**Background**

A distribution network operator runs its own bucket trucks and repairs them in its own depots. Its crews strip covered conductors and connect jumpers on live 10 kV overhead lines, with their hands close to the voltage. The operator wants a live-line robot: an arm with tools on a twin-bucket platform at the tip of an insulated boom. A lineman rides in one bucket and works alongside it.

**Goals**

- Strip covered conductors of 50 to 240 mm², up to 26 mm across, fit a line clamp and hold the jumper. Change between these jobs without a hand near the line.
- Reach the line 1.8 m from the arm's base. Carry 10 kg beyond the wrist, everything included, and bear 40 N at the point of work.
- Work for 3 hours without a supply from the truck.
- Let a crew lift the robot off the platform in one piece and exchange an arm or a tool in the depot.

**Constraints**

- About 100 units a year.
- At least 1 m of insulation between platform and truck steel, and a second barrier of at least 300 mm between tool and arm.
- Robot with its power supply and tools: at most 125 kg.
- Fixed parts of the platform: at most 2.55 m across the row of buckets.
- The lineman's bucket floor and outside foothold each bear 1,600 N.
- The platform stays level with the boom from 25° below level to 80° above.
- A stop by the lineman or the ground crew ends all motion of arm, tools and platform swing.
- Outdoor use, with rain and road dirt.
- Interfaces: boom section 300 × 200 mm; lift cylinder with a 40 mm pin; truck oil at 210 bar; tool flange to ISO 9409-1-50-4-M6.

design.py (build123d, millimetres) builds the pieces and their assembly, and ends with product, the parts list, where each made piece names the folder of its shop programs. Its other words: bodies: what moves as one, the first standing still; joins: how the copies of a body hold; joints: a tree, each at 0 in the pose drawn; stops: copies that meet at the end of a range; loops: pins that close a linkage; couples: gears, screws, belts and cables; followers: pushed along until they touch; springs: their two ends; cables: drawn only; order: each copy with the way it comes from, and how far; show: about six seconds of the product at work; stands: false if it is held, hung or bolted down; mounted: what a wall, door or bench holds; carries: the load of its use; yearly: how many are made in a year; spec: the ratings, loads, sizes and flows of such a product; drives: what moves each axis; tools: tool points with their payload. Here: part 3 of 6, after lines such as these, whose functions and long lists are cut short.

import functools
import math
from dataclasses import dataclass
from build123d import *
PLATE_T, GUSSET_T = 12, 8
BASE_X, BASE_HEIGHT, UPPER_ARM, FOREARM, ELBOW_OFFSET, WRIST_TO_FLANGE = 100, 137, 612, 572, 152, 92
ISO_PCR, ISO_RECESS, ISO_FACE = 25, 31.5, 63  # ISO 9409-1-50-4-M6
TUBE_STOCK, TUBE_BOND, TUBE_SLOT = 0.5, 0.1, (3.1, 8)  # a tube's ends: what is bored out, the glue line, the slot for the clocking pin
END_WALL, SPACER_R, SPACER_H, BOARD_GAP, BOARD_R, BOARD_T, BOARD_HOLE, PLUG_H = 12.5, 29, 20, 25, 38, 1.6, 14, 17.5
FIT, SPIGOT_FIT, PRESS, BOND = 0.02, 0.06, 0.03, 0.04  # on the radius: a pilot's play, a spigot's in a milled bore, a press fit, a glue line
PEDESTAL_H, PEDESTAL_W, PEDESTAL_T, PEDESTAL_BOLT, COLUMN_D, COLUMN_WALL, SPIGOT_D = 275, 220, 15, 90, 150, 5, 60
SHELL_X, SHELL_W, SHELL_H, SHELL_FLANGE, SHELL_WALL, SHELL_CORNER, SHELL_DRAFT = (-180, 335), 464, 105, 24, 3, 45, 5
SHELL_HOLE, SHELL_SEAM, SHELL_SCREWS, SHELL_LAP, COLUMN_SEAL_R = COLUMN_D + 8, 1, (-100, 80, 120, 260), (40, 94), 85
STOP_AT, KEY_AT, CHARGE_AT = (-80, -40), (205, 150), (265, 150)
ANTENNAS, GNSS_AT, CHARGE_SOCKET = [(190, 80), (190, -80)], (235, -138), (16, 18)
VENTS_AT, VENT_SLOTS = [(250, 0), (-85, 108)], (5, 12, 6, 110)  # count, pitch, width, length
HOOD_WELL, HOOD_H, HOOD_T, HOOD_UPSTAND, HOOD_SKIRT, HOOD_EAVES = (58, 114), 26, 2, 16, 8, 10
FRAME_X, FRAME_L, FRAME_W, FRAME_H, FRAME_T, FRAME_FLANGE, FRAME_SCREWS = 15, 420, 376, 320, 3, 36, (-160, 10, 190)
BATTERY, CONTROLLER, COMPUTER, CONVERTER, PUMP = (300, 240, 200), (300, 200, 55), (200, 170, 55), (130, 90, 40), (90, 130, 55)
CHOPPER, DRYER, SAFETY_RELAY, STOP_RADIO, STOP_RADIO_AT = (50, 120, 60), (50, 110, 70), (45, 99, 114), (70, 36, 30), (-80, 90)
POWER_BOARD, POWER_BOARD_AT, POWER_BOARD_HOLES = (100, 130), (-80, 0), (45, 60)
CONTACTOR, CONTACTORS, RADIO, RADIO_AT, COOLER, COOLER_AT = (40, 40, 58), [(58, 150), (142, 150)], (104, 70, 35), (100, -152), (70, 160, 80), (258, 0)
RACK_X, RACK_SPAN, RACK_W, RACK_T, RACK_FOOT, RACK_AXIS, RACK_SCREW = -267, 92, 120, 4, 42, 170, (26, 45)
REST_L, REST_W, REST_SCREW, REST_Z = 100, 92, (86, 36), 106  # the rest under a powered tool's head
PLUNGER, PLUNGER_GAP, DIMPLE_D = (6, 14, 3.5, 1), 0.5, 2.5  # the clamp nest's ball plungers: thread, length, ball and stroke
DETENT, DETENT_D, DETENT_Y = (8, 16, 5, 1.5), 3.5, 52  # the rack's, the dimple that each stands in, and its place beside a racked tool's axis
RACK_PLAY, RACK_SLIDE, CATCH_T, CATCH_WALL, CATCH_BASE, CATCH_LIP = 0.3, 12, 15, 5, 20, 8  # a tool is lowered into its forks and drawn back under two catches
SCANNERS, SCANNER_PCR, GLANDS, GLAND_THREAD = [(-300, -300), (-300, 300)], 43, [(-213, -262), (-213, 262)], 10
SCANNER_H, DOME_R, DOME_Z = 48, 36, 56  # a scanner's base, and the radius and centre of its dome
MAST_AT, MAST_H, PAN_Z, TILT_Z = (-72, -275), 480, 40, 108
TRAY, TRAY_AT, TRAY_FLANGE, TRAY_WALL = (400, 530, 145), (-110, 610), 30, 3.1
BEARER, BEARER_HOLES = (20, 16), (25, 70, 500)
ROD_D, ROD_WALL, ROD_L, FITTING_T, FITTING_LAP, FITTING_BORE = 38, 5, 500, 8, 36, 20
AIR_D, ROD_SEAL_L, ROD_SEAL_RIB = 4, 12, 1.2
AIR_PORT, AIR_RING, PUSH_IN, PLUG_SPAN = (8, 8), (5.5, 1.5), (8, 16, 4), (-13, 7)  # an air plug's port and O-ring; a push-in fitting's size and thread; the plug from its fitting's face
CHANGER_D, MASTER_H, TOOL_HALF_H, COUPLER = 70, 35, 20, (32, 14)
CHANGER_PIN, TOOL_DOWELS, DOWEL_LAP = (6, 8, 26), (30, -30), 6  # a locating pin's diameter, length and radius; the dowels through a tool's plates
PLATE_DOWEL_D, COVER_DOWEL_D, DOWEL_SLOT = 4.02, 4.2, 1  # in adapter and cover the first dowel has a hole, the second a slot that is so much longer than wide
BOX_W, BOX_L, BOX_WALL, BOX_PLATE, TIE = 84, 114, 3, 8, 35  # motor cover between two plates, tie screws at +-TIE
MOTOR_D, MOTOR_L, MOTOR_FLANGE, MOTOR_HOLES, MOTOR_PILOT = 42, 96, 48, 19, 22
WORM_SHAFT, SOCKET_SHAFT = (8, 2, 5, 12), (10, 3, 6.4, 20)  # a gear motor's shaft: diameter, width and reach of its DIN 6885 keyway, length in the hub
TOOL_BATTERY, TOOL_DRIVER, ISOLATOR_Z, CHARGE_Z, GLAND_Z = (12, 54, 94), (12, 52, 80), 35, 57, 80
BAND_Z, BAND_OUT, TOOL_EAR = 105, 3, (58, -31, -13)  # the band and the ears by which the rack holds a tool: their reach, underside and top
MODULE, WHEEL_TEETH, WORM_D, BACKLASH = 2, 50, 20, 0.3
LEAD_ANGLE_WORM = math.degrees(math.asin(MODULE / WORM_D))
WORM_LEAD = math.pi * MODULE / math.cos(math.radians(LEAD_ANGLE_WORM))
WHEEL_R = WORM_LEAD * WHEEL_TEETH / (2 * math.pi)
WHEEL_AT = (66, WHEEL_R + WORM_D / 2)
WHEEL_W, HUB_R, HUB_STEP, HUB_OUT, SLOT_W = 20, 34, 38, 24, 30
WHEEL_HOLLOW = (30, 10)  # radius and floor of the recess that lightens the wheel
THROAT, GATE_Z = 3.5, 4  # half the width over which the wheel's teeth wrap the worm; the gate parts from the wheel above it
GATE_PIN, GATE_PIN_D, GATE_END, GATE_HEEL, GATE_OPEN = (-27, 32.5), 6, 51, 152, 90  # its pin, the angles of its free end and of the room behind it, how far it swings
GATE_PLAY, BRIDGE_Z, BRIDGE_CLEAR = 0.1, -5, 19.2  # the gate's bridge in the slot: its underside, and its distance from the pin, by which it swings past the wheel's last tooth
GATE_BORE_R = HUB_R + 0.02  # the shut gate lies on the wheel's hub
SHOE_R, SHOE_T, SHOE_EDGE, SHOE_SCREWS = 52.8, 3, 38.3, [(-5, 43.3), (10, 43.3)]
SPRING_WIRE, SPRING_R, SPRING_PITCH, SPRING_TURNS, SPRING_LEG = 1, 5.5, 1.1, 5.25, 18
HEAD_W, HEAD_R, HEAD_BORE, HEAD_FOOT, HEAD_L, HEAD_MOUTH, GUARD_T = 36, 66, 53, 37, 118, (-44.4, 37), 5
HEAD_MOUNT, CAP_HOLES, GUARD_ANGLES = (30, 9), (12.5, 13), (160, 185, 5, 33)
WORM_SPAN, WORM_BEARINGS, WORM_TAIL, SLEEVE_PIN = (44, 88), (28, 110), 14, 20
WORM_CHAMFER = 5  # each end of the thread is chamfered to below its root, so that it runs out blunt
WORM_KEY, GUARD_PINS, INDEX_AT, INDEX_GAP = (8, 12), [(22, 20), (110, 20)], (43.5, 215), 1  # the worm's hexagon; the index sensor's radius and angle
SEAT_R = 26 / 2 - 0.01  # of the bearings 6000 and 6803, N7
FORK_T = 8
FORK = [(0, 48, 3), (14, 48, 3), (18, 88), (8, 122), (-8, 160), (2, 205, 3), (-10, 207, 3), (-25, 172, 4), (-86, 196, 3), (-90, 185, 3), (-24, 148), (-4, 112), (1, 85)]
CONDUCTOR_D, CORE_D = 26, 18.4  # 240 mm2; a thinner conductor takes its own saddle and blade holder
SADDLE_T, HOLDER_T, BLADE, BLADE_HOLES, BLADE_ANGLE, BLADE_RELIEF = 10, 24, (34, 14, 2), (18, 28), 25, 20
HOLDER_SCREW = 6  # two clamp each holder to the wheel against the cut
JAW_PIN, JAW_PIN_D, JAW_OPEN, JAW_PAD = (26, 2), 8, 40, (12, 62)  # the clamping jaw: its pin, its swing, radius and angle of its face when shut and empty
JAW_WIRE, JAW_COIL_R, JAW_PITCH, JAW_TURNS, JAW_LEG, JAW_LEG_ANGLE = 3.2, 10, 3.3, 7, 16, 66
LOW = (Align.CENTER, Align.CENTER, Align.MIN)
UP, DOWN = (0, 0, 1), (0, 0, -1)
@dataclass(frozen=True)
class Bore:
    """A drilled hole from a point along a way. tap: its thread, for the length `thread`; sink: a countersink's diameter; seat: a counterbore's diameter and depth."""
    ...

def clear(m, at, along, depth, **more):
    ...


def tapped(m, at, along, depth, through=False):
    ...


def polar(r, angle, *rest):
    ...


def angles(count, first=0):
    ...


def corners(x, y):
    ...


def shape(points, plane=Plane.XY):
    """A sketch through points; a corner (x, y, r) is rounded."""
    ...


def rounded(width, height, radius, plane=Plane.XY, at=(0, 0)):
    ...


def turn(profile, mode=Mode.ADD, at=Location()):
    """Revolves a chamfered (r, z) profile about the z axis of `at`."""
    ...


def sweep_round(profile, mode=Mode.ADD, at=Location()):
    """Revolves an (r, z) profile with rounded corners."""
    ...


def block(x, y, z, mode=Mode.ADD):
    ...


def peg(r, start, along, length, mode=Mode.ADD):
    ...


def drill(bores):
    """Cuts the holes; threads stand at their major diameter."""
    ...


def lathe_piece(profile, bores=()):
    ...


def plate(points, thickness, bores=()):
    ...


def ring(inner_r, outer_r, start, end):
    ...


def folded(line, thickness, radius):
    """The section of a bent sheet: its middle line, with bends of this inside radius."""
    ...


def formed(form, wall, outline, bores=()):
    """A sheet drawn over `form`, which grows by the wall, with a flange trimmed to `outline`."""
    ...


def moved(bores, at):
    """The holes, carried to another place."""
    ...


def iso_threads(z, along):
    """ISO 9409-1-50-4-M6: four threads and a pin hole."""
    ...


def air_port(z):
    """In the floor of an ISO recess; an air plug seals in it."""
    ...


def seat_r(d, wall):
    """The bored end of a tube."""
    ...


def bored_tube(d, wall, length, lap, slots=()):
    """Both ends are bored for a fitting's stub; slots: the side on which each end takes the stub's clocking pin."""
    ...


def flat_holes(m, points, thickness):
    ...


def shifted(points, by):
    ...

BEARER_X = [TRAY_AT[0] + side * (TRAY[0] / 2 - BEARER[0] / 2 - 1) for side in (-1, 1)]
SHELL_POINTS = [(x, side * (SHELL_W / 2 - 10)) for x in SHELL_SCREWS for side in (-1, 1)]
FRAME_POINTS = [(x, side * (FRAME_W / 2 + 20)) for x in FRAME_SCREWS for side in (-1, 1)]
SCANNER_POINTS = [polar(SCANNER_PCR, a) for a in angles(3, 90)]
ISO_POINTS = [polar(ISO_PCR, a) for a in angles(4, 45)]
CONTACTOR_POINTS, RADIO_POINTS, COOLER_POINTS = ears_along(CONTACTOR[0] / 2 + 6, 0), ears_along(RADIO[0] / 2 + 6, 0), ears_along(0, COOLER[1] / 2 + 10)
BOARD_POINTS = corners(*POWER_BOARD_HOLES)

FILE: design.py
def make_pedestal_gusset():
    root, toe = COLUMN_D / 2, PEDESTAL_W / 2 - 4
    return plate([(root + 8, 0), (toe, 0), (toe, 8), (root + 8, 80), (root, 80), (root, 8)], GUSSET_T)


SPIGOT_PROFILE = [(SPIGOT_D / 2 - 5, -10, 1), (SPIGOT_D / 2 - FIT, -10, 1), (SPIGOT_D / 2 - FIT, 0), (SPIGOT_D / 2 + 1.5 * PRESS, 1), (SPIGOT_D / 2 + 1.5 * PRESS, PEDESTAL_T, 0.5), (SPIGOT_D / 2 - 5, PEDESTAL_T, 1)]


def make_pedestal_spigot():
    return lathe_piece(SPIGOT_PROFILE)


# ---- Upper shell and tray

def drafted_box(length, width, height, corner, grow, at=(0, 0)):
    """The inside of a formed box, or its outside when grown by the wall."""
    length, width, height, corner = length + 2 * grow, width + 2 * grow, height + grow, corner + grow
    lean = height * math.tan(math.radians(SHELL_DRAFT))
    with BuildPart() as form:
        loft([rounded(length, width, corner, at=at), rounded(length - 2 * lean, width - 2 * lean, corner - lean, Plane.XY.offset(height), at)])
        fillet(form.edges().group_by(Axis.Z)[-1], 16 + grow)
    return form.part


SHELL_L, SHELL_AT = SHELL_X[1] - SHELL_X[0], (sum(SHELL_X) / 2, 0)
SHELL_SCREW_HOLES = flat_holes(4, SHELL_POINTS, SHELL_WALL)
PANEL_HOLES = [Bore((*at, SHELL_H), DOWN, d, SHELL_WALL) for d, places in ((22.5, (STOP_AT, KEY_AT)), (12.5, (*ANTENNAS, GNSS_AT, CHARGE_AT))) for at in places]
VENTS = [(x + (k - (VENT_SLOTS[0] - 1) / 2) * VENT_SLOTS[1], y) for x, y in VENTS_AT for k in range(VENT_SLOTS[0])]


def shell_form(grow):
    return drafted_box(SHELL_L - 2 * SHELL_FLANGE, SHELL_W - 2 * SHELL_FLANGE, SHELL_H - SHELL_WALL, SHELL_CORNER, grow, SHELL_AT)


def upper_shell(side):
    """It parts at the pedestal, so that it comes off with the arm in place."""
    with BuildPart() as shell:
        add(formed(shell_form, SHELL_WALL, rounded(SHELL_L, SHELL_W, SHELL_CORNER + SHELL_FLANGE, at=SHELL_AT), SHELL_SCREW_HOLES + PANEL_HOLES))
        peg(SHELL_HOLE / 2, (BASE_X, 0, SHELL_H - 10), UP, 20, Mode.SUBTRACT)
        with BuildSketch(Plane.XY.offset(SHELL_H)), Locations(*VENTS):
            SlotOverall(VENT_SLOTS[3], VENT_SLOTS[2], rotation=90)
        extrude(amount=-10, mode=Mode.SUBTRACT)
        split(bisect_by=Plane((BASE_X + side * SHELL_SEAM / 2, 0, 0), z_dir=(side, 0, 0)))
    return shell.part


def make_front_shell():
    return upper_shell(-1)


def make_rear_shell():
    return upper_shell(1)


def make_shell_lap():
    """Covers the seam on each side of the pedestal."""
    return plate([(x, y, 4) for x, y in corners(SHELL_LAP[0] / 2, SHELL_LAP[1] / 2)], SHELL_WALL)


def make_column_seal():
    """Grips the edge of one shell; its lip sheds what runs down the pedestal."""
    column, edge, under = COLUMN_D / 2, SHELL_HOLE / 2 + 0.3, -SHELL_WALL
    with BuildPart() as seal:
        turn([(column + 1.5, under - 2), (COLUMN_SEAL_R, under - 2), (COLUMN_SEAL_R, under), (edge, under), (edge, 0), (COLUMN_SEAL_R, 0), (COLUMN_SEAL_R, 2), (edge, 3),
              (column + 1.2, 10), (column - 0.4, 10), (column + 1.5, 2)])
        split(bisect_by=Plane.YZ)
    return seal.part


def make_vent_hood():
    """Air goes in under its skirt and over its upstand, which keeps the water on the shell out of the slots."""
    def outline(grow, z=0):
        return rounded(HOOD_WELL[0] + 2 * grow, HOOD_WELL[1] + 2 * grow, 3 + grow, Plane.XY.offset(z))

    with BuildPart() as hood:
        extrude(outline(HOOD_EAVES + HOOD_T, HOOD_SKIRT), HOOD_H - HOOD_SKIRT)
        fillet(hood.edges().group_by(Axis.Z)[-1], 3)
        extrude(outline(HOOD_EAVES), HOOD_H - HOOD_T, mode=Mode.SUBTRACT)
        extrude(outline(HOOD_T), HOOD_UPSTAND)
        extrude(outline(HOOD_T + 3), HOOD_T)
        extrude(outline(0), HOOD_UPSTAND, mode=Mode.SUBTRACT)
        with Locations(*corners((HOOD_WELL[0] + HOOD_T) / 2, HOOD_WELL[1] / 2 - 12)):
            Box(HOOD_T, 10, HOOD_H - 1, align=LOW)
    return hood.part


TRAY_HOLES = flat_holes(6, [(x - TRAY_AT[0], TRAY[1] / 2 - y) for x in BEARER_X for y in BEARER_HOLES], TRAY_WALL)


TRAY_DRAIN = Bore((0, 0, TRAY[2]), DOWN, 10, TRAY_WALL)


def tray_form(grow):
    return drafted_box(TRAY[0] - 2 * TRAY_FLANGE, TRAY[1] - 2 * TRAY_FLANGE, TRAY[2] - TRAY_WALL, 32, grow)


def make_tray():
    """Takes the stripped sleeves and spare clamps. Drawn as it is formed, bottom up."""
    return formed(tray_form, TRAY_WALL, rounded(*TRAY[:2], 10), [*TRAY_HOLES, TRAY_DRAIN])


BEARER_THREADS = [tapped(6, (0, y, 0), DOWN, BEARER[1], True) for y in BEARER_HOLES]


def make_tray_bearer():
    with BuildPart() as bar:
        block((-BEARER[0] / 2, BEARER[0] / 2), (0, TRAY[1]), (-BEARER[1], 0))
        drill(BEARER_THREADS)
    return bar.part


# ---- Tool rack

RACK_LINE = [(RACK_FOOT, RACK_T / 2), (RACK_T / 2, RACK_T / 2), (RACK_T / 2, RACK_AXIS)]
RACK_HOLES = [clear(6, (RACK_SCREW[0], RACK_T, side * RACK_SCREW[1]), (0, -1, 0), RACK_T) for side in (-1, 1)]
EAR_X = BAND_Z - RACK_PLAY - RACK_SPAN  # the front of a racked tool's ears, from the inner fork
CATCH_SLOT = (RACK_AXIS + TOOL_EAR[1] - RACK_PLAY, RACK_AXIS + TOOL_EAR[2] + RACK_PLAY)
CATCH_HEIGHTS = [CATCH_SLOT[0] - part * CATCH_BASE for part in (0.25, 0.75)]
CATCH_SCREWS = [clear(4, (RACK_T, y, side * DETENT_Y), (-1, 0, 0), RACK_T) for side in (-1, 1) for y in CATCH_HEIGHTS]
REST_SCREWS = [clear(6, (-RACK_T, REST_SCREW[0], side * REST_SCREW[1]), (1, 0, 0), 2 * RACK_T) for side in (-1, 1)]
REST_LINE = [(-RACK_T / 2, REST_SCREW[0] - 10), (-RACK_T / 2, REST_Z), (RACK_T / 2 - REST_L, REST_Z), (RACK_T / 2 - REST_L, RACK_AXIS - HEAD_FOOT)]


def make_rack_fork():
    """Two of these carry a tool: x along the tool, y up, z across. The inner one has the catches; the outer one has the rest, and holds the tool's band when the changer is drawn off."""
    half, floor = BOX_W / 2 + 0.6, RACK_AXIS - BOX_W / 2
    with BuildPart() as fork:
        extrude(folded(RACK_LINE, RACK_T, RACK_T), RACK_W / 2, both=True)
        mouth = [(floor, -half, 4), (floor, half, 4), (RACK_AXIS - 12, half), (RACK_AXIS + 1, half + 8), (RACK_AXIS + 1, -half - 8), (RACK_AXIS - 12, -half)]
        extrude(shape(mouth, Plane.YZ), RACK_T, mode=Mode.SUBTRACT)
        extrude(rounded(64, 48, 16, Plane.YZ, (72, 0)), RACK_T, mode=Mode.SUBTRACT)
        drill(RACK_HOLES + CATCH_SCREWS + REST_SCREWS)
    return fork.part


def make_rack_rest():
    """Carries a powered tool's head, beyond the tool's centre of mass."""
    with BuildPart() as rest:
        extrude(folded(REST_LINE, RACK_T, RACK_T), REST_W / 2, both=True)
        drill(REST_SCREWS)
    return rest.part


DETENT_X = EAR_X + BOX_PLATE / 2
CATCH_THREADS = [*(tapped(4, (0, y, CATCH_T / 2), (1, 0, 0), 8) for y in CATCH_HEIGHTS), tapped(DETENT[0], (DETENT_X, CATCH_SLOT[0] - CATCH_BASE, CATCH_T / 2), (0, 1, 0), CATCH_BASE, True)]


def make_rack_catch():
    """Its lip keeps a tool's ear down, and its plunger keeps the ear under the lip: x from the inner fork toward the arm, y up"""
    (floor, roof), corner = CATCH_SLOT, 3.1
    lip, end = EAR_X + BOX_PLATE - RACK_SLIDE + 1, EAR_X + BOX_PLATE + corner + RACK_PLAY
    return plate([(0, floor - CATCH_BASE), (end + CATCH_WALL, floor - CATCH_BASE, 3), (end + CATCH_WALL, roof + CATCH_LIP, 5), (lip, roof + CATCH_LIP, 3), (lip, roof, 2),
                  (end, roof, corner), (end, floor, corner), (0, floor)], CATCH_T, CATCH_THREADS)


def ball_plunger(size, out):
    """Its ball stands so far out of its nose."""
    m, length, ball, _ = size
    with BuildPart() as plunger:
        turn([(0, -length), (m / 2, -length, 0.5), (m / 2, 0, 0.5), (0, 0)])
        with Locations((0, 0, out - ball / 2)):
            Sphere(ball / 2)
        hexagon(m / 2, -length, 2 - length, Mode.SUBTRACT)
    return plunger.part


def make_ball_plunger():
    return ball_plunger(PLUNGER, PLUNGER[3])


def make_rack_plunger():
    """Drawn in its dimple, pressed in by a third of its stroke."""
    r = DETENT[2] / 2
    return ball_plunger(DETENT, RACK_PLAY + r - math.sqrt(r ** 2 - (DETENT_D / 2) ** 2))


# ---- Equipment frame and the units on it

def unit_threads(size):
    return [tapped(5, (x, y, 0), UP, 9) for x, y in corners(size[0] / 2 - 15, size[1] / 2 - 15)]


def on_wall(side, x, z):
    return Plane((FRAME_X + x, side * (FRAME_W / 2 - FRAME_T), z), x_dir=(side, 0, 0), z_dir=(0, -side, 0)).location


def on_floor(x, y):
    return Pos(FRAME_X + x, y, FRAME_T - FRAME_H)


UNITS = {"Battery": (BATTERY, on_floor(0, 0)), "Arm controller": (CONTROLLER, on_wall(1, -55, -190)), "Computer": (COMPUTER, on_wall(-1, -90, -190)),
         "Converter": (CONVERTER, on_wall(-1, 110, -170)), "Air pump": (PUMP, on_wall(1, 155, -190)),
         "Brake chopper": (CHOPPER, on_floor(-180, -60)), "Air dryer": (DRYER, on_floor(180, 0)), "Safety relay": (SAFETY_RELAY, on_floor(-180, 65))}
SOCKET_COUNT, SOCKET_PITCH, SOCKET_H = {"Battery": 3, "Arm controller": 2, "Computer": 8, "Converter": 2, "Air pump": 2, "Brake chopper": 1, "Air dryer": 2, "Safety relay": 1}, 24, 10
FRAME_LINE = [(side * y, z) for side in (-1, 1) for y, z in [((FRAME_W - FRAME_T) / 2, FRAME_T / 2 - FRAME_H), ((FRAME_W - FRAME_T) / 2, -FRAME_T / 2), (FRAME_W / 2 + FRAME_FLANGE, -FRAME_T / 2)][::side]]
FRAME_BOLTS = [clear(6, (*at, -FRAME_T), UP, FRAME_T) for at in FRAME_POINTS]


def unit_screw_holes(size, at):
    return moved([clear(5, (*hole.at[:2], -FRAME_T), UP, FRAME_T) for hole in unit_threads(size)], at)


def make_equipment_frame():
    """Hangs under the deck, inside the liner."""
    with BuildPart() as frame:
        extrude(Plane.YZ.offset(FRAME_X) * folded(FRAME_LINE, FRAME_T, FRAME_T), FRAME_L / 2, both=True)
        drill(FRAME_BOLTS + [hole for size, at in UNITS.values() for hole in unit_screw_holes(size, at)])
    return frame.part


def unit_sockets(name):
    """Foot and way of each keyed socket, on the face that looks up once the unit is mounted."""
    ((_, width, height), at), count = UNITS[name], SOCKET_COUNT[name]
    row = [(k - (count - 1) / 2) * SOCKET_PITCH for k in range(count)]
    return [((x, 0, height), UP) if at.position.Z == on_floor(0, 0).position.Z else ((x, width / 2, height / 2), (0, 1, 0)) for x in row]


def cased_unit(name):
    size = UNITS[name][0]
    with BuildPart() as unit:
        extrude(rounded(*size[:2], 6), size[2])
        for foot, along in unit_sockets(name):
            peg(9, foot, along, SOCKET_H)
        drill(unit_threads(size))
    return unit.part


def footed_unit(size, points):
    """A bought unit that stands on two screwed ears."""
    with BuildPart() as unit:
        extrude(rounded(*size[:2], 5), size[2])
        extrude(rounded(2 * abs(points[0][0]) + 14, 2 * abs(points[0][1]) + 14, 5), 4)
        drill(flat_holes(4, points, 4))
    return unit.part


def make_contactor():
    with BuildPart() as contactor:
        add(footed_unit(CONTACTOR, CONTACTOR_POINTS))
        for x in (-10, 10):
            peg(4, (x, 0, CONTACTOR[2]), UP, 6)
    return contactor.part


def make_cooler():
    with BuildPart() as cooler:
        add(footed_unit(COOLER, COOLER_POINTS))
        for y in (-38, 38):
            turn([(10, COOLER[2] - 12), (31, COOLER[2] - 12), (31, COOLER[2]), (10, COOLER[2])], Mode.SUBTRACT, Pos(0, y))
    return cooler.part


def make_power_board():
    with BuildPart() as board:
        with BuildSketch():
            Rectangle(*POWER_BOARD)
            with Locations(*BOARD_POINTS):
                Circle(1.6, mode=Mode.SUBTRACT)
        extrude(amount=BOARD_T)
    return board.part


def panel_thread(d, pitch, length):
    return [{"male": True, "d": d, "pitch": pitch, "from": [0, 0, 0], "to": [0, 0, -length]}]


def make_stop_button():
    return lathe_piece([(0, -36), (10, -36), (10, -12), (11, -12), (11, 0), (15, 0), (15, 12, 1), (9, 12), (9, 18), (20, 18, 1), (20, 30, 5), (0, 30)])


def make_key_switch():
    with BuildPart() as switch:
        turn([(0, -36), (10, -36), (10, -12), (11, -12), (11, 0), (14.5, 0), (14.5, 9, 1), (0, 9)])
        extrude(rounded(20, 4, 1.5), 24)
    return switch.part


def make_charging_socket():
    """Under its cap."""
    across, length = CHARGE_SOCKET
    return lathe_piece([(0, -length), (5, -length), (5, -10), (6, -10), (6, 0), (across / 2, 0), (across / 2, 5, 1), (0, 5)])


def make_tool_charging_socket():
    """Smaller than the robot's own, so that the 48 V charger's plug can't enter. Under its cap."""
    return lathe_piece([(0, -16), (3.2, -16), (3.2, -9), (4, -9), (4, 0), (6, 0), (6, 5, 1), (0, 5)])


def make_isolator():
    with BuildPart() as switch:
        turn([(0, -16), (5, -16), (5, -10), (6, -10), (6, 0), (8, 0), (8, 4, 1), (0, 4)])
        extrude(rounded(12, 3, 1), 11)
    return switch.part


def make_button_nut():
    return ring(11, 14.5, -5, 0)


def make_radio_aerial():
    return lathe_piece([(0, -12), (6, -12), (6, 0), (11, 0), (11, 22), (7, 30), (5, 115, 2), (0, 115)])


def make_satellite_aerial():
    with BuildPart() as aerial:
        sweep_round([(0, -12), (6, -12), (6, 0), (38, 0), (38, 26, 16), (0, 34)])
    return aerial.part


def make_cable_gland():
    with BuildPart() as gland:
        with BuildSketch():
            RegularPolygon(7.5, 6, major_radius=False)
        extrude(amount=4)
        turn([(3.25, -GLAND_THREAD), (6, -GLAND_THREAD), (6, 4), (8, 6), (8, 20, 2), (3.25, 20)])
        peg(3.25, (0, 0, 0), UP, 4, Mode.SUBTRACT)
    return gland.part


# ---- Sensors

def make_laser_scanner():
    """A lidar that sees the whole half sphere above its base, and so the line overhead."""
    return lathe_piece([(0, 0), (48, 0), (48, 5, 1), (38, 5), (38, SCANNER_H, 1), (0, SCANNER_H)], flat_holes(4, SCANNER_POINTS, 5))


def make_scanner_dome():
    with BuildPart() as dome:
        with Locations((0, 0, DOME_Z)):
            Sphere(DOME_R, arc_size1=0, align=LOW)
        peg(DOME_R, (0, 0, SCANNER_H), UP, DOME_Z - SCANNER_H)
    return dome.part


CAMERA_THREADS = iso_threads(0, UP)[:4]


def make_camera_base():
    return lathe_piece([(ISO_RECESS / 2, 0), (34, 0, 1), (34, PAN_Z, 1), (15.1, PAN_Z), (15.1, PAN_Z - 12), (0, PAN_Z - 12), (0, 6), (ISO_RECESS / 2, 6)], CAMERA_THREADS)


def make_camera_yoke():
    with BuildPart() as yoke:
        turn([(0, PAN_Z - 11.9), (15, PAN_Z - 11.9), (15, PAN_Z + 0.3), (34, PAN_Z + 0.3, 1), (40, PAN_Z + 6), (40, PAN_Z + 12), (0, PAN_Z + 12)])
        for side in (-1, 1):
            cheek = [(-14, PAN_Z + 10), (14, PAN_Z + 10), (14, TILT_Z + 14, 12), (-14, TILT_Z + 14, 12)]
            extrude(shape(cheek, Plane.XZ.offset(side * 33.5)), 4, both=True)
        peg(6.1, (0, -40, TILT_Z), (0, 1, 0), 80, Mode.SUBTRACT)
    return yoke.part


def make_camera():
    """A zoom camera under its sun shade, looking toward -x."""
    with BuildPart() as camera:
        extrude(rounded(58, 54, 16, Plane.YZ.offset(-80)), 122)
        extrude(rounded(58, 22, 10, Plane.YZ.offset(-98), (0, 19)), 135)
        block((-99, -80), (-26, 26), (0, 26), Mode.SUBTRACT)
        peg(18, (-80, 0, -2), (1, 0, 0), 4, Mode.SUBTRACT)
        peg(6, (0, -37, 0), (0, 1, 0), 74)
    return camera.part


# ==== Insulating rod and tool changer

ROD_STUB = seat_r(ROD_D, ROD_WALL) - TUBE_BOND
ROD_FITTING_PROFILE = [(FITTING_BORE / 2, -5, 0.5), (ISO_RECESS / 2 - FIT, -5, 0.6), (ISO_RECESS / 2 - FIT, 0), (ISO_FACE / 2, 0, 0.5), (ISO_FACE / 2, FITTING_T, 0.5), (ROD_STUB, FITTING_T),
                       (ROD_STUB, FITTING_T + FITTING_LAP, 1), (FITTING_BORE / 2, FITTING_T + FITTING_LAP, 0.5)]
ISO_SCREWS = flat_holes(6, ISO_POINTS, FITTING_T)
ROD_FITTING_HOLES = [*ISO_SCREWS, Bore((ISO_PCR, 0, FITTING_T), DOWN, 6.02, FITTING_T, reamed=True)]

def make_rod_fitting():
    """Mates with ISO 9409-1-50-4-M6; the same piece ends the rod and the camera mast."""
    return lathe_piece(ROD_FITTING_PROFILE, ROD_FITTING_HOLES)


ROD_BORE = 2 * seat_r(ROD_D, ROD_WALL)


def make_insulating_rod():
    """The second barrier after the boom: live-working tube, 428 between its fittings, filled and sealed."""
    return ring(ROD_BORE / 2, ROD_D / 2, 0, ROD_L)


def make_rod_core():
    """Foamed in round the air hose, so that no damp can lie in the bore"""
    return ring(AIR_D / 2, ROD_BORE / 2, FITTING_LAP, ROD_L - FITTING_LAP)


AIR_GROOVE = (AIR_RING[0] / 2 + 0.05, PLUG_SPAN[0] + 1.8, PLUG_SPAN[0] + 3.8)  # its root's radius and its ends
AIR_PLUG_PROFILE = [(1.5, PLUG_SPAN[0]), (AIR_PORT[0] / 2 - 0.1, PLUG_SPAN[0], 0.5), (AIR_PORT[0] / 2 - 0.1, -5.8), (12, -5.8), (12, -5), (FITTING_BORE / 2 - BOND, -5),
                    (FITTING_BORE / 2 - BOND, PLUG_SPAN[1], 0.5), (1.5, PLUG_SPAN[1])]
AIR_PLUG_THREAD = [tapped(5, (0, 0, PLUG_SPAN[1]), DOWN, 6)]


def make_air_plug():
    """Bonded into each end of the rod; it enters the port of tool flange or changer as the screws draw the fitting on"""
    root, start, end = AIR_GROOVE
    with BuildPart() as plug:
        turn(AIR_PLUG_PROFILE)
        turn([(root, start), (AIR_PORT[0], start), (AIR_PORT[0], end), (root, end)], Mode.SUBTRACT)
        drill(AIR_PLUG_THREAD)
    return plug.part


def make_air_o_ring():
    with BuildPart() as seal:
        Torus(sum(AIR_RING) / 2, AIR_RING[1] / 2)
    return seal.part


def make_push_in_fitting():
    d, length, thread = PUSH_IN
    return lathe_piece([(1.25, -thread), (2.5, -thread, 0.4), (2.5, 0), (d / 2, 0), (d / 2, length, 0.5), (AIR_D / 2, length), (AIR_D / 2, 2), (1.25, 2)])


def make_rod_seal():
    """Shuts a fitting's bore round the hose; its rib is drawn free"""
    bore = FITTING_BORE / 2
    return lathe_piece([(AIR_D / 2, 0), (bore, 0), (bore, 2), (bore + ROD_SEAL_RIB, 4), (bore + ROD_SEAL_RIB, ROD_SEAL_L - 4), (bore, ROD_SEAL_L - 2), (bore, ROD_SEAL_L, 1), (AIR_D / 2, ROD_SEAL_L)])


def make_camera_mast():
    return bored_tube(ROD_D, ROD_WALL, MAST_H, FITTING_LAP)


MASTER_THREADS = iso_threads(0, UP)
LOCK_Z = 8  # of the locking balls, from the coupling face


def make_changer_master():
    """The arm's half. Air draws its locks back; a spring keeps them out without it. Its two pins clock the tool and carry wrist 3's torque."""
    r, boss = CHANGER_D / 2, COUPLER[0] / 2
    locks = [(boss, MASTER_H + LOCK_Z - 2.8), (boss + 0.8, MASTER_H + LOCK_Z - 1.9), (boss + 0.8, MASTER_H + LOCK_Z), (boss, MASTER_H + LOCK_Z + 2)]  # the ring of balls
    pin_d, pin_l, pin_y = CHANGER_PIN
    with BuildPart() as master:
        turn([(ISO_RECESS / 2, 0), (r, 0, 1), (r, MASTER_H, 1), (boss, MASTER_H), *locks, (boss, MASTER_H + COUPLER[1], 2), (0, MASTER_H + COUPLER[1]), (0, 6), (ISO_RECESS / 2, 6)])
        for y in (-pin_y, pin_y):
            turn([(0, 0), (pin_d / 2, 0), (pin_d / 2, pin_l, 1.5), (0, pin_l)], at=Pos(0, y, MASTER_H))
        drill([*MASTER_THREADS, air_port(6)])
    return master.part


def dowel_holes(z, along, d=4, depth=DOWEL_LAP + 1, through=False):
    return [Bore((x, 0, z), along, d, depth, through, reamed=True) for x in TOOL_DOWELS]


def dowel_slot(width, z=0):
    """It points to the first dowel, so the second only clocks the piece, whatever their distance."""
    with BuildSketch(Plane.XY.offset(z)) as slot, Locations((TOOL_DOWELS[1], 0)):
        SlotOverall(width + DOWEL_SLOT, width)
    return slot.sketch


TOOL_HALF_THREADS = [tapped(5, (*at, TOOL_HALF_H), DOWN, 10) for at in ISO_POINTS]
TOOL_HALF_HOLES = [*TOOL_HALF_THREADS, *dowel_holes(TOOL_HALF_H, DOWN),
                   *(Bore((0, side * CHANGER_PIN[2], 0), UP, CHANGER_PIN[0] + 0.04, CHANGER_PIN[1] + 1, False, sink=CHANGER_PIN[0] + 1.5) for side in (-1, 1))]


def make_changer_plate():
    """The tool's half, with the groove that the locks catch in."""
    r, socket, deep = CHANGER_D / 2, COUPLER[0] / 2 + 0.03, COUPLER[1] + 0.5
    return lathe_piece([(socket, 0, 1), (r, 0, 1), (r, TOOL_HALF_H, 1), (0, TOOL_HALF_H), (0, deep), (socket, deep), (socket, LOCK_Z + 3), (socket + 2.5, LOCK_Z), (socket, LOCK_Z - 3)], TOOL_HALF_HOLES)


# ==== What both powered tools share; z runs from the changer's face to the work, x is up

BOX_OUTLINE = [(x, y, 7) for x, y in corners(BOX_W / 2, BOX_W / 2)]
TIE_HOLES = [clear(6, (*at, 0), UP, BOX_PLATE) for at in corners(TIE, TIE)]
ADAPTER_HOLES = flat_holes(5, ISO_POINTS, BOX_PLATE)
HEAD_SCREWS = [clear(4, (*at, 0), UP, BOX_PLATE) for at in corners(*HEAD_MOUNT)]
PLATE_DOWELS = dowel_holes(0, UP, PLATE_DOWEL_D, BOX_PLATE, True)
MOTOR_PLATE_HOLES = [*(tapped(m, (*at, 0), UP, BOX_PLATE, True) for m, pitch in ((6, TIE), (4, MOTOR_HOLES)) for at in corners(pitch, pitch)), *HEAD_SCREWS, *PLATE_DOWELS,
                     Bore((0, 0, 0), UP, MOTOR_PILOT + 0.05, BOX_PLATE, reamed=True)]
TOOL_ADAPTER_HOLES = [*TIE_HOLES, *ADAPTER_HOLES, PLATE_DOWELS[0]]
EAR_DIMPLES = [Bore((TOOL_EAR[1], side * DETENT_Y, BOX_PLATE / 2), (1, 0, 0), DETENT_D, 2, False) for side in (-1, 1)]


def make_tool_adapter():
    """Its ears slide under the rack's catches, whose plungers drop into their dimples."""
    half, (reach, low, high) = BOX_W / 2, TOOL_EAR
    side = [(half, half, 7), (high, half, 2), (high, reach, 4), (low, reach, 4), (low, half, 2), (-half, half, 7)]
    with BuildPart() as adapter:
        extrude(shape(side + [(x, -y, r) for x, y, r in side[::-1]]), BOX_PLATE)
        extrude(dowel_slot(PLATE_DOWEL_D), BOX_PLATE, mode=Mode.SUBTRACT)
        drill(TOOL_ADAPTER_HOLES + EAR_DIMPLES)
    return adapter.part


def make_motor_plate():
    return plate(BOX_OUTLINE, BOX_PLATE, MOTOR_PLATE_HOLES)


POCKET_WALL = 1.8
BOX_INSIDE = BOX_W / 2 - BOX_WALL


def rack_band():
    """Lies against the rack's outer fork when the changer is drawn off."""
    extrude(rounded(BOX_W + 2 * BAND_OUT, BOX_W + 2 * BAND_OUT, 7 + BAND_OUT, Plane.XY.offset(BAND_Z)), BOX_L - BAND_Z)


def motor_cover(panel_holes):
    """Battery and driver slide into its two pockets, which the motor plate shuts."""
    with BuildPart() as cover:
        extrude(shape(BOX_OUTLINE), BOX_L)
        rack_band()
        extrude(rounded(2 * BOX_INSIDE, 2 * BOX_INSIDE, 4), BOX_L, mode=Mode.SUBTRACT)
        for side, (thickness, width, length) in ((1, TOOL_BATTERY), (-1, TOOL_DRIVER)):
            half, inner, floor = width / 2 + 0.3, BOX_INSIDE - thickness - 0.3, BOX_L - length - 0.3
            block((-half - POCKET_WALL, half + POCKET_WALL), sorted((side * (inner - POCKET_WALL), side * (BOX_INSIDE + 1))), (floor - POCKET_WALL, BOX_L))
            block((-half, half), sorted((side * inner, side * BOX_INSIDE)), (floor, BOX_L), Mode.SUBTRACT)
            block((6 - half, half - 6), sorted((side * inner, side * BOX_INSIDE)), (0, BOX_L), Mode.SUBTRACT)
        for at in corners(TIE, TIE):
            peg(5.5, (*at, 0), UP, BOX_L)
        for x in TOOL_DOWELS:
            for z in (0, BOX_L - 10):
                block(sorted((x - math.copysign(4.5, x), math.copysign(BOX_INSIDE + 1, x))), (-4.5, 4.5), (z, z + 10))
        for z, along in ((0, UP), (BOX_L, DOWN)):
            drill(dowel_holes(z, along, COVER_DOWEL_D)[:1])
            extrude(dowel_slot(COVER_DOWEL_D, z), DOWEL_LAP + 1, along, mode=Mode.SUBTRACT)
        drill([*(clear(6, (*at, 0), UP, BOX_L) for at in corners(TIE, TIE)), *(Bore((BOX_W / 2, 0, z), (-1, 0, 0), d, BOX_WALL) for z, d in panel_holes)])
    return cover.part


COVER_PANEL = [(ISOLATOR_Z, 12.5), (CHARGE_Z, 8.5)]


def make_motor_cover():
    return motor_cover(COVER_PANEL)


def make_yellow_motor_cover():
    """The stripper's; the leads of its index sensor and trip enter by a gland."""
    return motor_cover([*COVER_PANEL, (GLAND_Z, 12.5)])


MOTOR_SCREWS = [clear(4, (*at, -5), UP, 5) for at in corners(MOTOR_HOLES, MOTOR_HOLES)]


def gear_motor(shaft):
    """Its flange's face lies at z = 0."""
    with BuildPart() as motor:
        extrude(rounded(MOTOR_FLANGE, MOTOR_FLANGE, 4), -5)
        turn([(0, -MOTOR_L), (MOTOR_D / 2, -MOTOR_L, 2), (MOTOR_D / 2, -5), (MOTOR_PILOT / 2, -5), (MOTOR_PILOT / 2, 2, 0.4), (0, 2)])
        peg(shaft[0] / 2 + 0.05, (0, 0, -20), UP, 22, Mode.SUBTRACT)
        peg(7, (0, 0, -20), UP, 3, Mode.SUBTRACT)
        drill(MOTOR_SCREWS)
    return motor.part


def motor_shaft(shaft):
    d, key, reach, length = shaft
    with BuildPart() as output:
        turn([(0, -19.9), (6.9, -19.9), (6.9, -17.1), (d / 2 - 0.01, -17.1), (d / 2 - 0.01, BOX_PLATE + length, 0.5), (0, BOX_PLATE + length)])
        block((0, reach - 0.2), (-key / 2 + 0.01, key / 2 - 0.01), (BOX_PLATE + 1, BOX_PLATE + length - 1))
    return output.part


def slab(thickness, width, length):
    with BuildPart() as unit:
        extrude(rounded(width, thickness, 3, at=(0, -thickness / 2)), length)
    return unit.part


def keyway(shaft, end):
    _, key, reach, _ = shaft
    block((0, reach), (-key / 2, key / 2), (0, end), Mode.SUBTRACT)


# ==== Stripper: x along the tool, y up, z along the conductor

GUARD_POINTS = [(24, -25), (100, -25), *shifted([polar((HEAD_R + HEAD_BORE) / 2, a) for a in GUARD_ANGLES], WHEEL_AT)]
HEAD_HOLES = [*(tapped(4, (0, *at), (1, 0, 0), 10) for at in corners(*HEAD_MOUNT)), *(Bore((0, y, 0), (1, 0, 0), 4, DOWEL_LAP + 1, False, reamed=True) for y in TOOL_DOWELS)]
GUARD_PIN_HOLES = [Bore((*at, HEAD_W / 2), DOWN, 5, HEAD_W, reamed=True) for at in GUARD_PINS]
CAP_THREADS = [tapped(3, (HEAD_L, *at), (-1, 0, 0), 8) for at in corners(*CAP_HOLES)]
GUARD_THREADS = [tapped(4, (*at, side * HEAD_W / 2), (0, 0, -side), 10) for side in (1, -1) for at in GUARD_POINTS]
HEAD_WINDOW = ((62, -25), 56, 14)


def head_outline(bore_r, mouth):
    with BuildSketch() as outline:
        add(shape([(0, -HEAD_FOOT), (HEAD_L, -HEAD_FOOT, 8), (HEAD_L, WHEEL_AT[1]), (0, WHEEL_AT[1])]))
        with Locations(WHEEL_AT):
            Circle(HEAD_R)
        fillet(outline.vertices().sort_by_distance((HEAD_L, 20, 0))[0], 7)
        with Locations(WHEEL_AT):
            Circle(bore_r, mode=Mode.SUBTRACT)
        add(shape(shifted(mouth, WHEEL_AT)), mode=Mode.SUBTRACT)
    return outline.sketch


HEAD_OPENING = [(HEAD_MOUTH[0], 0), (HEAD_MOUTH[1], 0), (HEAD_MOUTH[1], 80), (HEAD_MOUTH[0], 80)]


def make_stripper_housing():
    """The rounded lip of its mouth stops the open gate, and presses it shut when the wheel turns."""
    with BuildPart() as head:
        with BuildSketch() as outline:
            add(head_outline(HEAD_BORE, HEAD_OPENING))
            for k, radius in enumerate((5, 3)):
                lip = [v for v in outline.vertices().sort_by(Axis.Y) if abs(v.X - WHEEL_AT[0] - HEAD_MOUTH[0]) < 0.01]
                fillet(lip[k], radius)
            with Locations(HEAD_WINDOW[0]):
                SlotOverall(*HEAD_WINDOW[1:], mode=Mode.SUBTRACT)
        extrude(amount=HEAD_W / 2, both=True)
        turn([(0, 0), (SEAT_R + 0.5, 0), (SEAT_R, 0.5), (SEAT_R, HEAD_L - 0.5), (SEAT_R + 0.5, HEAD_L), (0, HEAD_L)], Mode.SUBTRACT, Rot(0, 90, 0))
        drill(HEAD_HOLES + CAP_THREADS + GUARD_THREADS + GUARD_PIN_HOLES)
    return head.part


INDEX_POINT = shifted([polar(*INDEX_AT)], WHEEL_AT)[0]
GUARD_HOLES = [*flat_holes(4, GUARD_POINTS, GUARD_T), *(Bore((*at, GUARD_T), DOWN, 5.02, GUARD_T, reamed=True) for at in GUARD_PINS), Bore((*INDEX_POINT, GUARD_T), DOWN, 7, GUARD_T, True, 8, GUARD_T, 1)]


def make_side_guard():
    """Carries the wheel's hub, dowelled to the worm's bore; its flared mouth leads the conductor in. Its thread takes the index sensor on one side, and the grease gun on the other."""
    half = SLOT_W / 2 + 1
    with BuildPart() as guard:
        extrude(head_outline(HUB_R + 0.15, [(-half, 0), (half, 0), (half, 40), (half + 22, 72), (-half - 22, 72), (-half, 40)]), GUARD_T)
        drill(GUARD_HOLES)
    return guard.part


INDEX_L = 30


def make_index_sensor():
    """Sees the wheel's slot go by; from there the motor's encoder counts the way to the mouth."""
    return lathe_piece([(0, -INDEX_L), (4, -INDEX_L, 0.5), (4, 0, 0.5), (0, 0)])


FORK_HOLES = flat_holes(4, GUARD_POINTS[2:4], FORK_T)


def make_guide_fork():
    return plate(FORK, FORK_T, FORK_HOLES)


CAP_SCREWS = flat_holes(3, corners(*CAP_HOLES), 3)


def make_bearing_cap():
    return plate([(x, y, 3) for x, y in corners(CAP_HOLES[0] + 4, HEAD_W / 2)], 3, [*CAP_SCREWS, Bore((0, 0, 3), DOWN, 19, 3)])


def make_bearing_spacer():
    return ring(SEAT_R - 2.1, SEAT_R - 0.1, 0, WORM_BEARINGS[0])


WORM_TIP, WORM_ROOT, SLEEVE_BORE = WORM_D / 2 + MODULE, WORM_D / 2 - 1.25 * MODULE, WORM_SHAFT[0] / 2
WORM_PROFILE = [(0, WORM_TAIL), (SLEEVE_BORE - 0.01, WORM_TAIL, 0.5), (SLEEVE_BORE - 0.01, WORM_BEARINGS[0] - 1), (5.004, WORM_BEARINGS[0] - 1, 0.4), (5.004, WORM_BEARINGS[0] + 8),
                (6.5, WORM_BEARINGS[0] + 8), (6.5, WORM_SPAN[0]), (WORM_TIP, WORM_SPAN[0], WORM_CHAMFER), (WORM_TIP, WORM_SPAN[1], WORM_CHAMFER), (6.5, WORM_SPAN[1]),
                (6.5, WORM_BEARINGS[1]), (5.004, WORM_BEARINGS[1]), (5.004, HEAD_L), (4.6, HEAD_L + 1), (4.6, HEAD_L + WORM_KEY[1], 0.5), (0, HEAD_L + WORM_KEY[1])]
FLANK = math.tan(math.radians(20))


def throat(z):
    """What the throat takes off the thickness of the wheel's teeth, so far beside the middle plane."""
    near, edge = (math.sqrt((WORM_D / 2) ** 2 - at ** 2) for at in (min(abs(z), THROAT), THROAT))
    return 2 * FLANK * (near - edge)


WORM_GAP = WORM_LEAD / 2 - 2 * 1.25 * MODULE * FLANK + 0.1 - throat(0)  # width of the groove at its root


def cross_pin_hole(r):
    return [Bore((0, r, SLEEVE_PIN), (0, -1, 0), 3, 2 * r, reamed=True)]


def make_worm():
    """One start, right-handed. Its groove faces +x under the wheel's centre. A hot stick's socket on its hexagon frees a dead tool from the line."""
    over = WORM_TIP + 0.3
    wide = WORM_GAP / 2 + (over - WORM_ROOT) * FLANK
    with BuildPart() as groove:
        section = shape([(WORM_ROOT, -WORM_GAP / 2), (over, -wide), (over, wide), (WORM_ROOT, WORM_GAP / 2)], Plane.XZ)
        sweep(section, Edge.make_helix(WORM_LEAD, WORM_LEAD, WORM_D / 2), is_frenet=True)
    with BuildPart() as worm:
        turn(WORM_PROFILE, at=Rot(0, 0, 37))
        for k in range(-4, 4):
            add(Pos(0, 0, WHEEL_AT[0] + k * WORM_LEAD) * groove.part, mode=Mode.SUBTRACT)
        with BuildSketch(Plane.XY.offset(HEAD_L + 2)):
            Circle(WORM_D / 2)
            RegularPolygon(WORM_KEY[0] / 2, 6, major_radius=False, mode=Mode.SUBTRACT)
        extrude(amount=WORM_KEY[1], mode=Mode.SUBTRACT)
        drill(cross_pin_hole(SLEEVE_BORE))
    return worm.part


SLEEVE_PROFILE = [(SLEEVE_BORE, 1, 0.4), (8, 1, 0.5), (8, WORM_BEARINGS[0] - 2, 0.5), (SLEEVE_BORE, WORM_BEARINGS[0] - 2, 0.4)]


def make_drive_sleeve():
    with BuildPart() as sleeve:
        turn(SLEEVE_PROFILE)
        keyway(WORM_SHAFT, WORM_BEARINGS[0])
        drill(cross_pin_hole(8))
    return sleeve.part


def tooth_section(z):
    """Involute teeth; in the middle plane one points to +y, so that both walls of the slot fall in gaps."""
    pressure = math.atan(FLANK / math.cos(math.radians(LEAD_ANGLE_WORM)))
    base, root, tip = WHEEL_R * math.cos(pressure), WHEEL_R - 1.25 * MODULE, WHEEL_R + MODULE

    def half_tooth(r):
        roll = math.acos(base / r)
        return math.degrees((WORM_LEAD / 2 - BACKLASH - throat(z)) / (2 * WHEEL_R) + math.tan(pressure) - pressure - math.tan(roll) + roll)

    with BuildSketch(Plane.XY.offset(z)) as section:
        with BuildLine():
            for a in angles(WHEEL_TEETH, 90 + math.degrees(z * math.tan(math.radians(LEAD_ANGLE_WORM)) / WHEEL_R)):
                up, down = ([polar(r, a + side * half_tooth(r)) for r in (root, WHEEL_R, tip)] for side in (-1, 1))
                ThreePointArc(*up)
                Line(up[2], down[2])
                ThreePointArc(*down[::-1])
                Line(down[0], polar(root, a + 360 / WHEEL_TEETH - half_tooth(root)))
        make_face()
    return section.sketch


@functools.cache
def wheel_teeth():
    """The full ring of throated teeth: they bear on the worm along a line, not at a point"""
    sections = [tooth_section(z) for z in (-WHEEL_W / 2, -THROAT, 0, THROAT, WHEEL_W / 2)]
    with BuildPart() as teeth:
        for band in (sections[:2], sections[1:4], sections[3:]):
            loft(band)
    return teeth.part


WHEEL_PROFILE = [(WHEEL_HOLLOW[0], -HUB_OUT, 0.5), *((r, side * z, *edge) for side in (-1, 1) for r, z, *edge in [(WHEEL_R + MODULE, WHEEL_W / 2), (HUB_STEP, WHEEL_W / 2),
                 (HUB_STEP, HEAD_W / 2 - 0.2), (HUB_R, HEAD_W / 2 - 0.2), (HUB_R, HUB_OUT, 0.5)][::side]), (SLOT_W / 2, HUB_OUT), (SLOT_W / 2, WHEEL_HOLLOW[1]), WHEEL_HOLLOW]
SADDLE_POINTS, CARRIER_POINTS = [(5, -25), (18, -18)], [(-23, 0), (-23, 13)]
WHEEL_WEB = HUB_OUT - WHEEL_HOLLOW[1]
WHEEL_HOLES = [*(tapped(HOLDER_SCREW, (*at, HUB_OUT), DOWN, WHEEL_WEB, True) for at in SADDLE_POINTS + CARRIER_POINTS), Bore((*JAW_PIN, HUB_OUT), DOWN, JAW_PIN_D, WHEEL_WEB, reamed=True),
               Bore((*GATE_PIN, GATE_Z), DOWN, GATE_PIN_D, WHEEL_W / 2 + GATE_Z, reamed=True)]


def gate_room():
    """What is cut from the wheel for the gate, above the throat."""
    with BuildSketch() as room:
        add(shape([(0, 0), polar(70, GATE_END), (0, 90), polar(70, GATE_HEEL)]))
        Circle(HUB_R, mode=Mode.SUBTRACT)
        fillet([v for v in room.vertices() if abs(math.hypot(v.X, v.Y) - HUB_R) < 0.01], 3.2)
    return room.sketch


def make_worm_wheel():
    """The larger part of the wheel, slotted for the conductor."""
    with BuildPart() as wheel:
        add(wheel_teeth())
        turn([p if p[0] < WHEEL_R else (HUB_STEP + 1, p[1] / 2) for p in WHEEL_PROFILE])
        peg(WHEEL_HOLLOW[0], (0, 0, -HUB_OUT), UP, HUB_OUT + WHEEL_HOLLOW[1], Mode.SUBTRACT)
        block((-SLOT_W / 2, SLOT_W / 2), (0, 60), (-HUB_OUT, HUB_OUT), Mode.SUBTRACT)
        extrude(Plane.XY.offset(GATE_Z) * gate_room(), HUB_OUT, mode=Mode.SUBTRACT)
        drill(WHEEL_HOLES)
    return wheel.part


def gate_outline(outer_r):
    start, end = math.degrees(math.atan2(GATE_PIN[1], GATE_PIN[0])), GATE_END + 0.3
    with BuildSketch() as outline:
        Circle(outer_r)
        Circle(GATE_BORE_R, mode=Mode.SUBTRACT)
        add(shape([polar(HUB_R - 1, end + 8), polar(HUB_R + 4.5, end), polar(90, end), polar(90, start), (0, 0)]), mode=Mode.INTERSECT)
        with Locations(GATE_PIN):
            Circle(6.5)
    return outline.sketch


def bridge_outline(outer_r):
    half = SLOT_W / 2 - GATE_PLAY
    with BuildSketch() as outline:
        add(gate_outline(outer_r))
        add(shape([(-half, 0), (half, 0), (half, 70), (-half, 70)]), mode=Mode.INTERSECT)
        with Locations(GATE_PIN):
            Circle(BRIDGE_CLEAR, mode=Mode.SUBTRACT)
    return outline.sketch


GATE_T = WHEEL_W / 2 - GATE_Z - GATE_PLAY
GATE_HOLES = [Bore((*GATE_PIN, WHEEL_W / 2), DOWN, GATE_PIN_D + 0.1, GATE_T, reamed=True), *(tapped(3, (*at, WHEEL_W / 2), DOWN, 7) for at in SHOE_SCREWS)]


def make_wheel_gate():
    """The smaller part of the wheel: its bridge fills the slot with five teeth over the whole throat. Its spring opens it whenever it stands in the housing's mouth."""
    top, outer_r = Plane.XY.offset(WHEEL_W / 2), WHEEL_R + 2 * MODULE
    with BuildPart() as gate:
        extrude(top * gate_outline(outer_r), GATE_T, DOWN)
        extrude(top * bridge_outline(outer_r), WHEEL_W / 2 - BRIDGE_Z, DOWN)
        add(wheel_teeth(), mode=Mode.INTERSECT)
        drill(GATE_HOLES)
    return gate.part


SHOE_HOLES = flat_holes(3, SHOE_SCREWS, SHOE_T)


def make_gate_shoe():
    """Stands proud of the gate's teeth, and slides on the housing in their place."""
    with BuildPart() as shoe:
        with BuildSketch():
            Circle(SHOE_R)
            add(shape([(-28, 41.5), (-22, 41.5, 3.2), (-18, SHOE_EDGE, 3.2), (60, SHOE_EDGE), (60, 60), (-28, 60)]), mode=Mode.INTERSECT)
            add(shape([(0, 0), polar(70, GATE_END + 1), (70, 0)]), mode=Mode.SUBTRACT)
        extrude(amount=SHOE_T)
        drill(SHOE_HOLES)
    return shoe.part


ARBOR_Z = (WHEEL_W / 2 + 0.3, HEAD_W / 2 - 0.5)
SHANK_R = GATE_PIN_D / 2 + 0.014  # H7/s6
GATE_PIN_PROFILE = [(0, 0.5 - WHEEL_W / 2), (SHANK_R, 0.5 - WHEEL_W / 2, 0.4), (SHANK_R, ARBOR_Z[0]), (SPRING_R - 1, ARBOR_Z[0]), (SPRING_R - 1, ARBOR_Z[1]), (0, ARBOR_Z[1])]
PIN_SLOT = (1.5, 1.8)


def make_gate_pin():
    """Its head keeps the gate on and carries the spring, whose inner leg lies in the slot."""
    with BuildPart() as pin:
        turn(GATE_PIN_PROFILE)
        block((-SPRING_R, SPRING_R), (-PIN_SLOT[0] / 2, PIN_SLOT[0] / 2), (ARBOR_Z[1] - PIN_SLOT[1], ARBOR_Z[1]), Mode.SUBTRACT)
    return pin.part


SPRING_Z = ARBOR_Z[0] + 0.6
SPRING_ENDS = [(-SPRING_R, SPRING_LEG, SPRING_Z), (0, SPRING_R - 2, SPRING_Z + SPRING_TURNS * SPRING_PITCH)]


def make_gate_spring():
    """Drawn with the gate open, wound up by 25 degrees; its outer leg presses on the shoe."""
    top = SPRING_ENDS[1][2]
    coil = Rot(0, 0, 180) * Edge.make_helix(SPRING_PITCH, SPRING_TURNS * SPRING_PITCH, SPRING_R, (0, 0, SPRING_Z))
    with BuildPart() as spring:
        with BuildSketch(Plane(coil @ 0, z_dir=coil % 0)) as wire:
            Circle(SPRING_WIRE / 2)
        sweep(wire.sketch, coil, is_frenet=True)
        peg(0.47 * SPRING_WIRE, (-SPRING_R, -0.2, SPRING_Z), (0, 1, 0), SPRING_LEG)
        peg(0.47 * SPRING_WIRE, (-0.1, -SPRING_R, top), (0, 1, 0), 2 * SPRING_R - 2)
    return spring.part


SADDLE_HOLES, JAW_STOP = flat_holes(HOLDER_SCREW, SADDLE_POINTS, SADDLE_T), [(14.2, 0), (17, -2)]


def make_fixed_holder():
    """The saddle that seats the conductor on the wheel's axis, just ahead of the blade. Its lip is the empty jaw's stop."""
    with BuildPart() as saddle:
        extrude(shape([(-8, -31, 4), (26, -31, 14), (26, -10, 2), (18, -8, 3.2), *JAW_STOP[::-1], (-8, 0)]), SADDLE_T)
        peg(CONDUCTOR_D / 2 + 0.2, (0, 0, 0), UP, SADDLE_T, Mode.SUBTRACT)
        drill(SADDLE_HOLES)
    return saddle.part


def turned_by(at, angle, about=(0, 0)):
    return tuple(Vector(about) + Vector(at).rotate(Axis.Z, angle))[:2]


JAW_T, JAW_DOWEL = SADDLE_T - 0.2, turned_by((JAW_LEG - 4, JAW_COIL_R + JAW_WIRE / 2 + 2), JAW_LEG_ANGLE, JAW_PIN)
JAW_OUTLINE = [JAW_STOP[0], (31, -12, 8.5), (41, 23.5, 1.5), (37, 28.5, 1.5), (30.5, 13, 3.2), (20, 27, 5), (4.5, 18.5, 3),
               (*turned_by((JAW_PAD[0], 3.5), JAW_PAD[1]), 1), (*turned_by((JAW_PAD[0], -7), JAW_PAD[1]), 5)]
JAW_HOLES = [Bore((*JAW_PIN, JAW_T), DOWN, JAW_PIN_D + 0.1, JAW_T, reamed=True), Bore((*JAW_DOWEL, JAW_T), DOWN, 4, JAW_T, reamed=True)]


def make_clamping_jaw():
    """Turns with the wheel and presses the conductor onto blade and saddle with 100 N. Its tail opens it against the trip pin"""
    return plate(JAW_OUTLINE, JAW_T, JAW_HOLES)


JAW_COIL_Z = SADDLE_T + 0.6 + JAW_WIRE / 2
JAW_HEAD_Z = JAW_COIL_Z + JAW_TURNS * JAW_PITCH + JAW_WIRE / 2 + 0.8
JAW_SHANK_R, JAW_ARBOR_R, JAW_HEAD_R = JAW_PIN_D / 2 + 0.016, JAW_COIL_R - JAW_WIRE / 2 - 1, JAW_COIL_R + 2
JAW_PIN_PROFILE = [(0, -13), (JAW_SHANK_R, -13, 0.5), (JAW_SHANK_R, SADDLE_T + 0.1), (JAW_ARBOR_R, SADDLE_T + 0.1), (JAW_ARBOR_R, JAW_HEAD_Z), (JAW_HEAD_R, JAW_HEAD_Z), (JAW_HEAD_R, JAW_HEAD_Z + 3), (0, JAW_HEAD_Z + 3)]
JAW_NOTCH = JAW_WIRE + 0.3


def make_jaw_pin():
    """Pressed into the wheel with the spring wound up; the notch in its head takes the spring's upper leg"""
    with BuildPart() as pin:
        turn(JAW_PIN_PROFILE)
        with BuildSketch(Plane.XY.offset(JAW_HEAD_Z)), Locations((0, JAW_HEAD_R)):
            SlotCenterToCenter(2 * (JAW_HEAD_R - JAW_COIL_R), JAW_NOTCH, rotation=90)
        extrude(amount=3, mode=Mode.SUBTRACT)
    return pin.part


JAW_SPRING_ENDS = [(JAW_LEG, JAW_COIL_R, JAW_COIL_Z), (0, JAW_COIL_R, JAW_HEAD_Z + 3)]
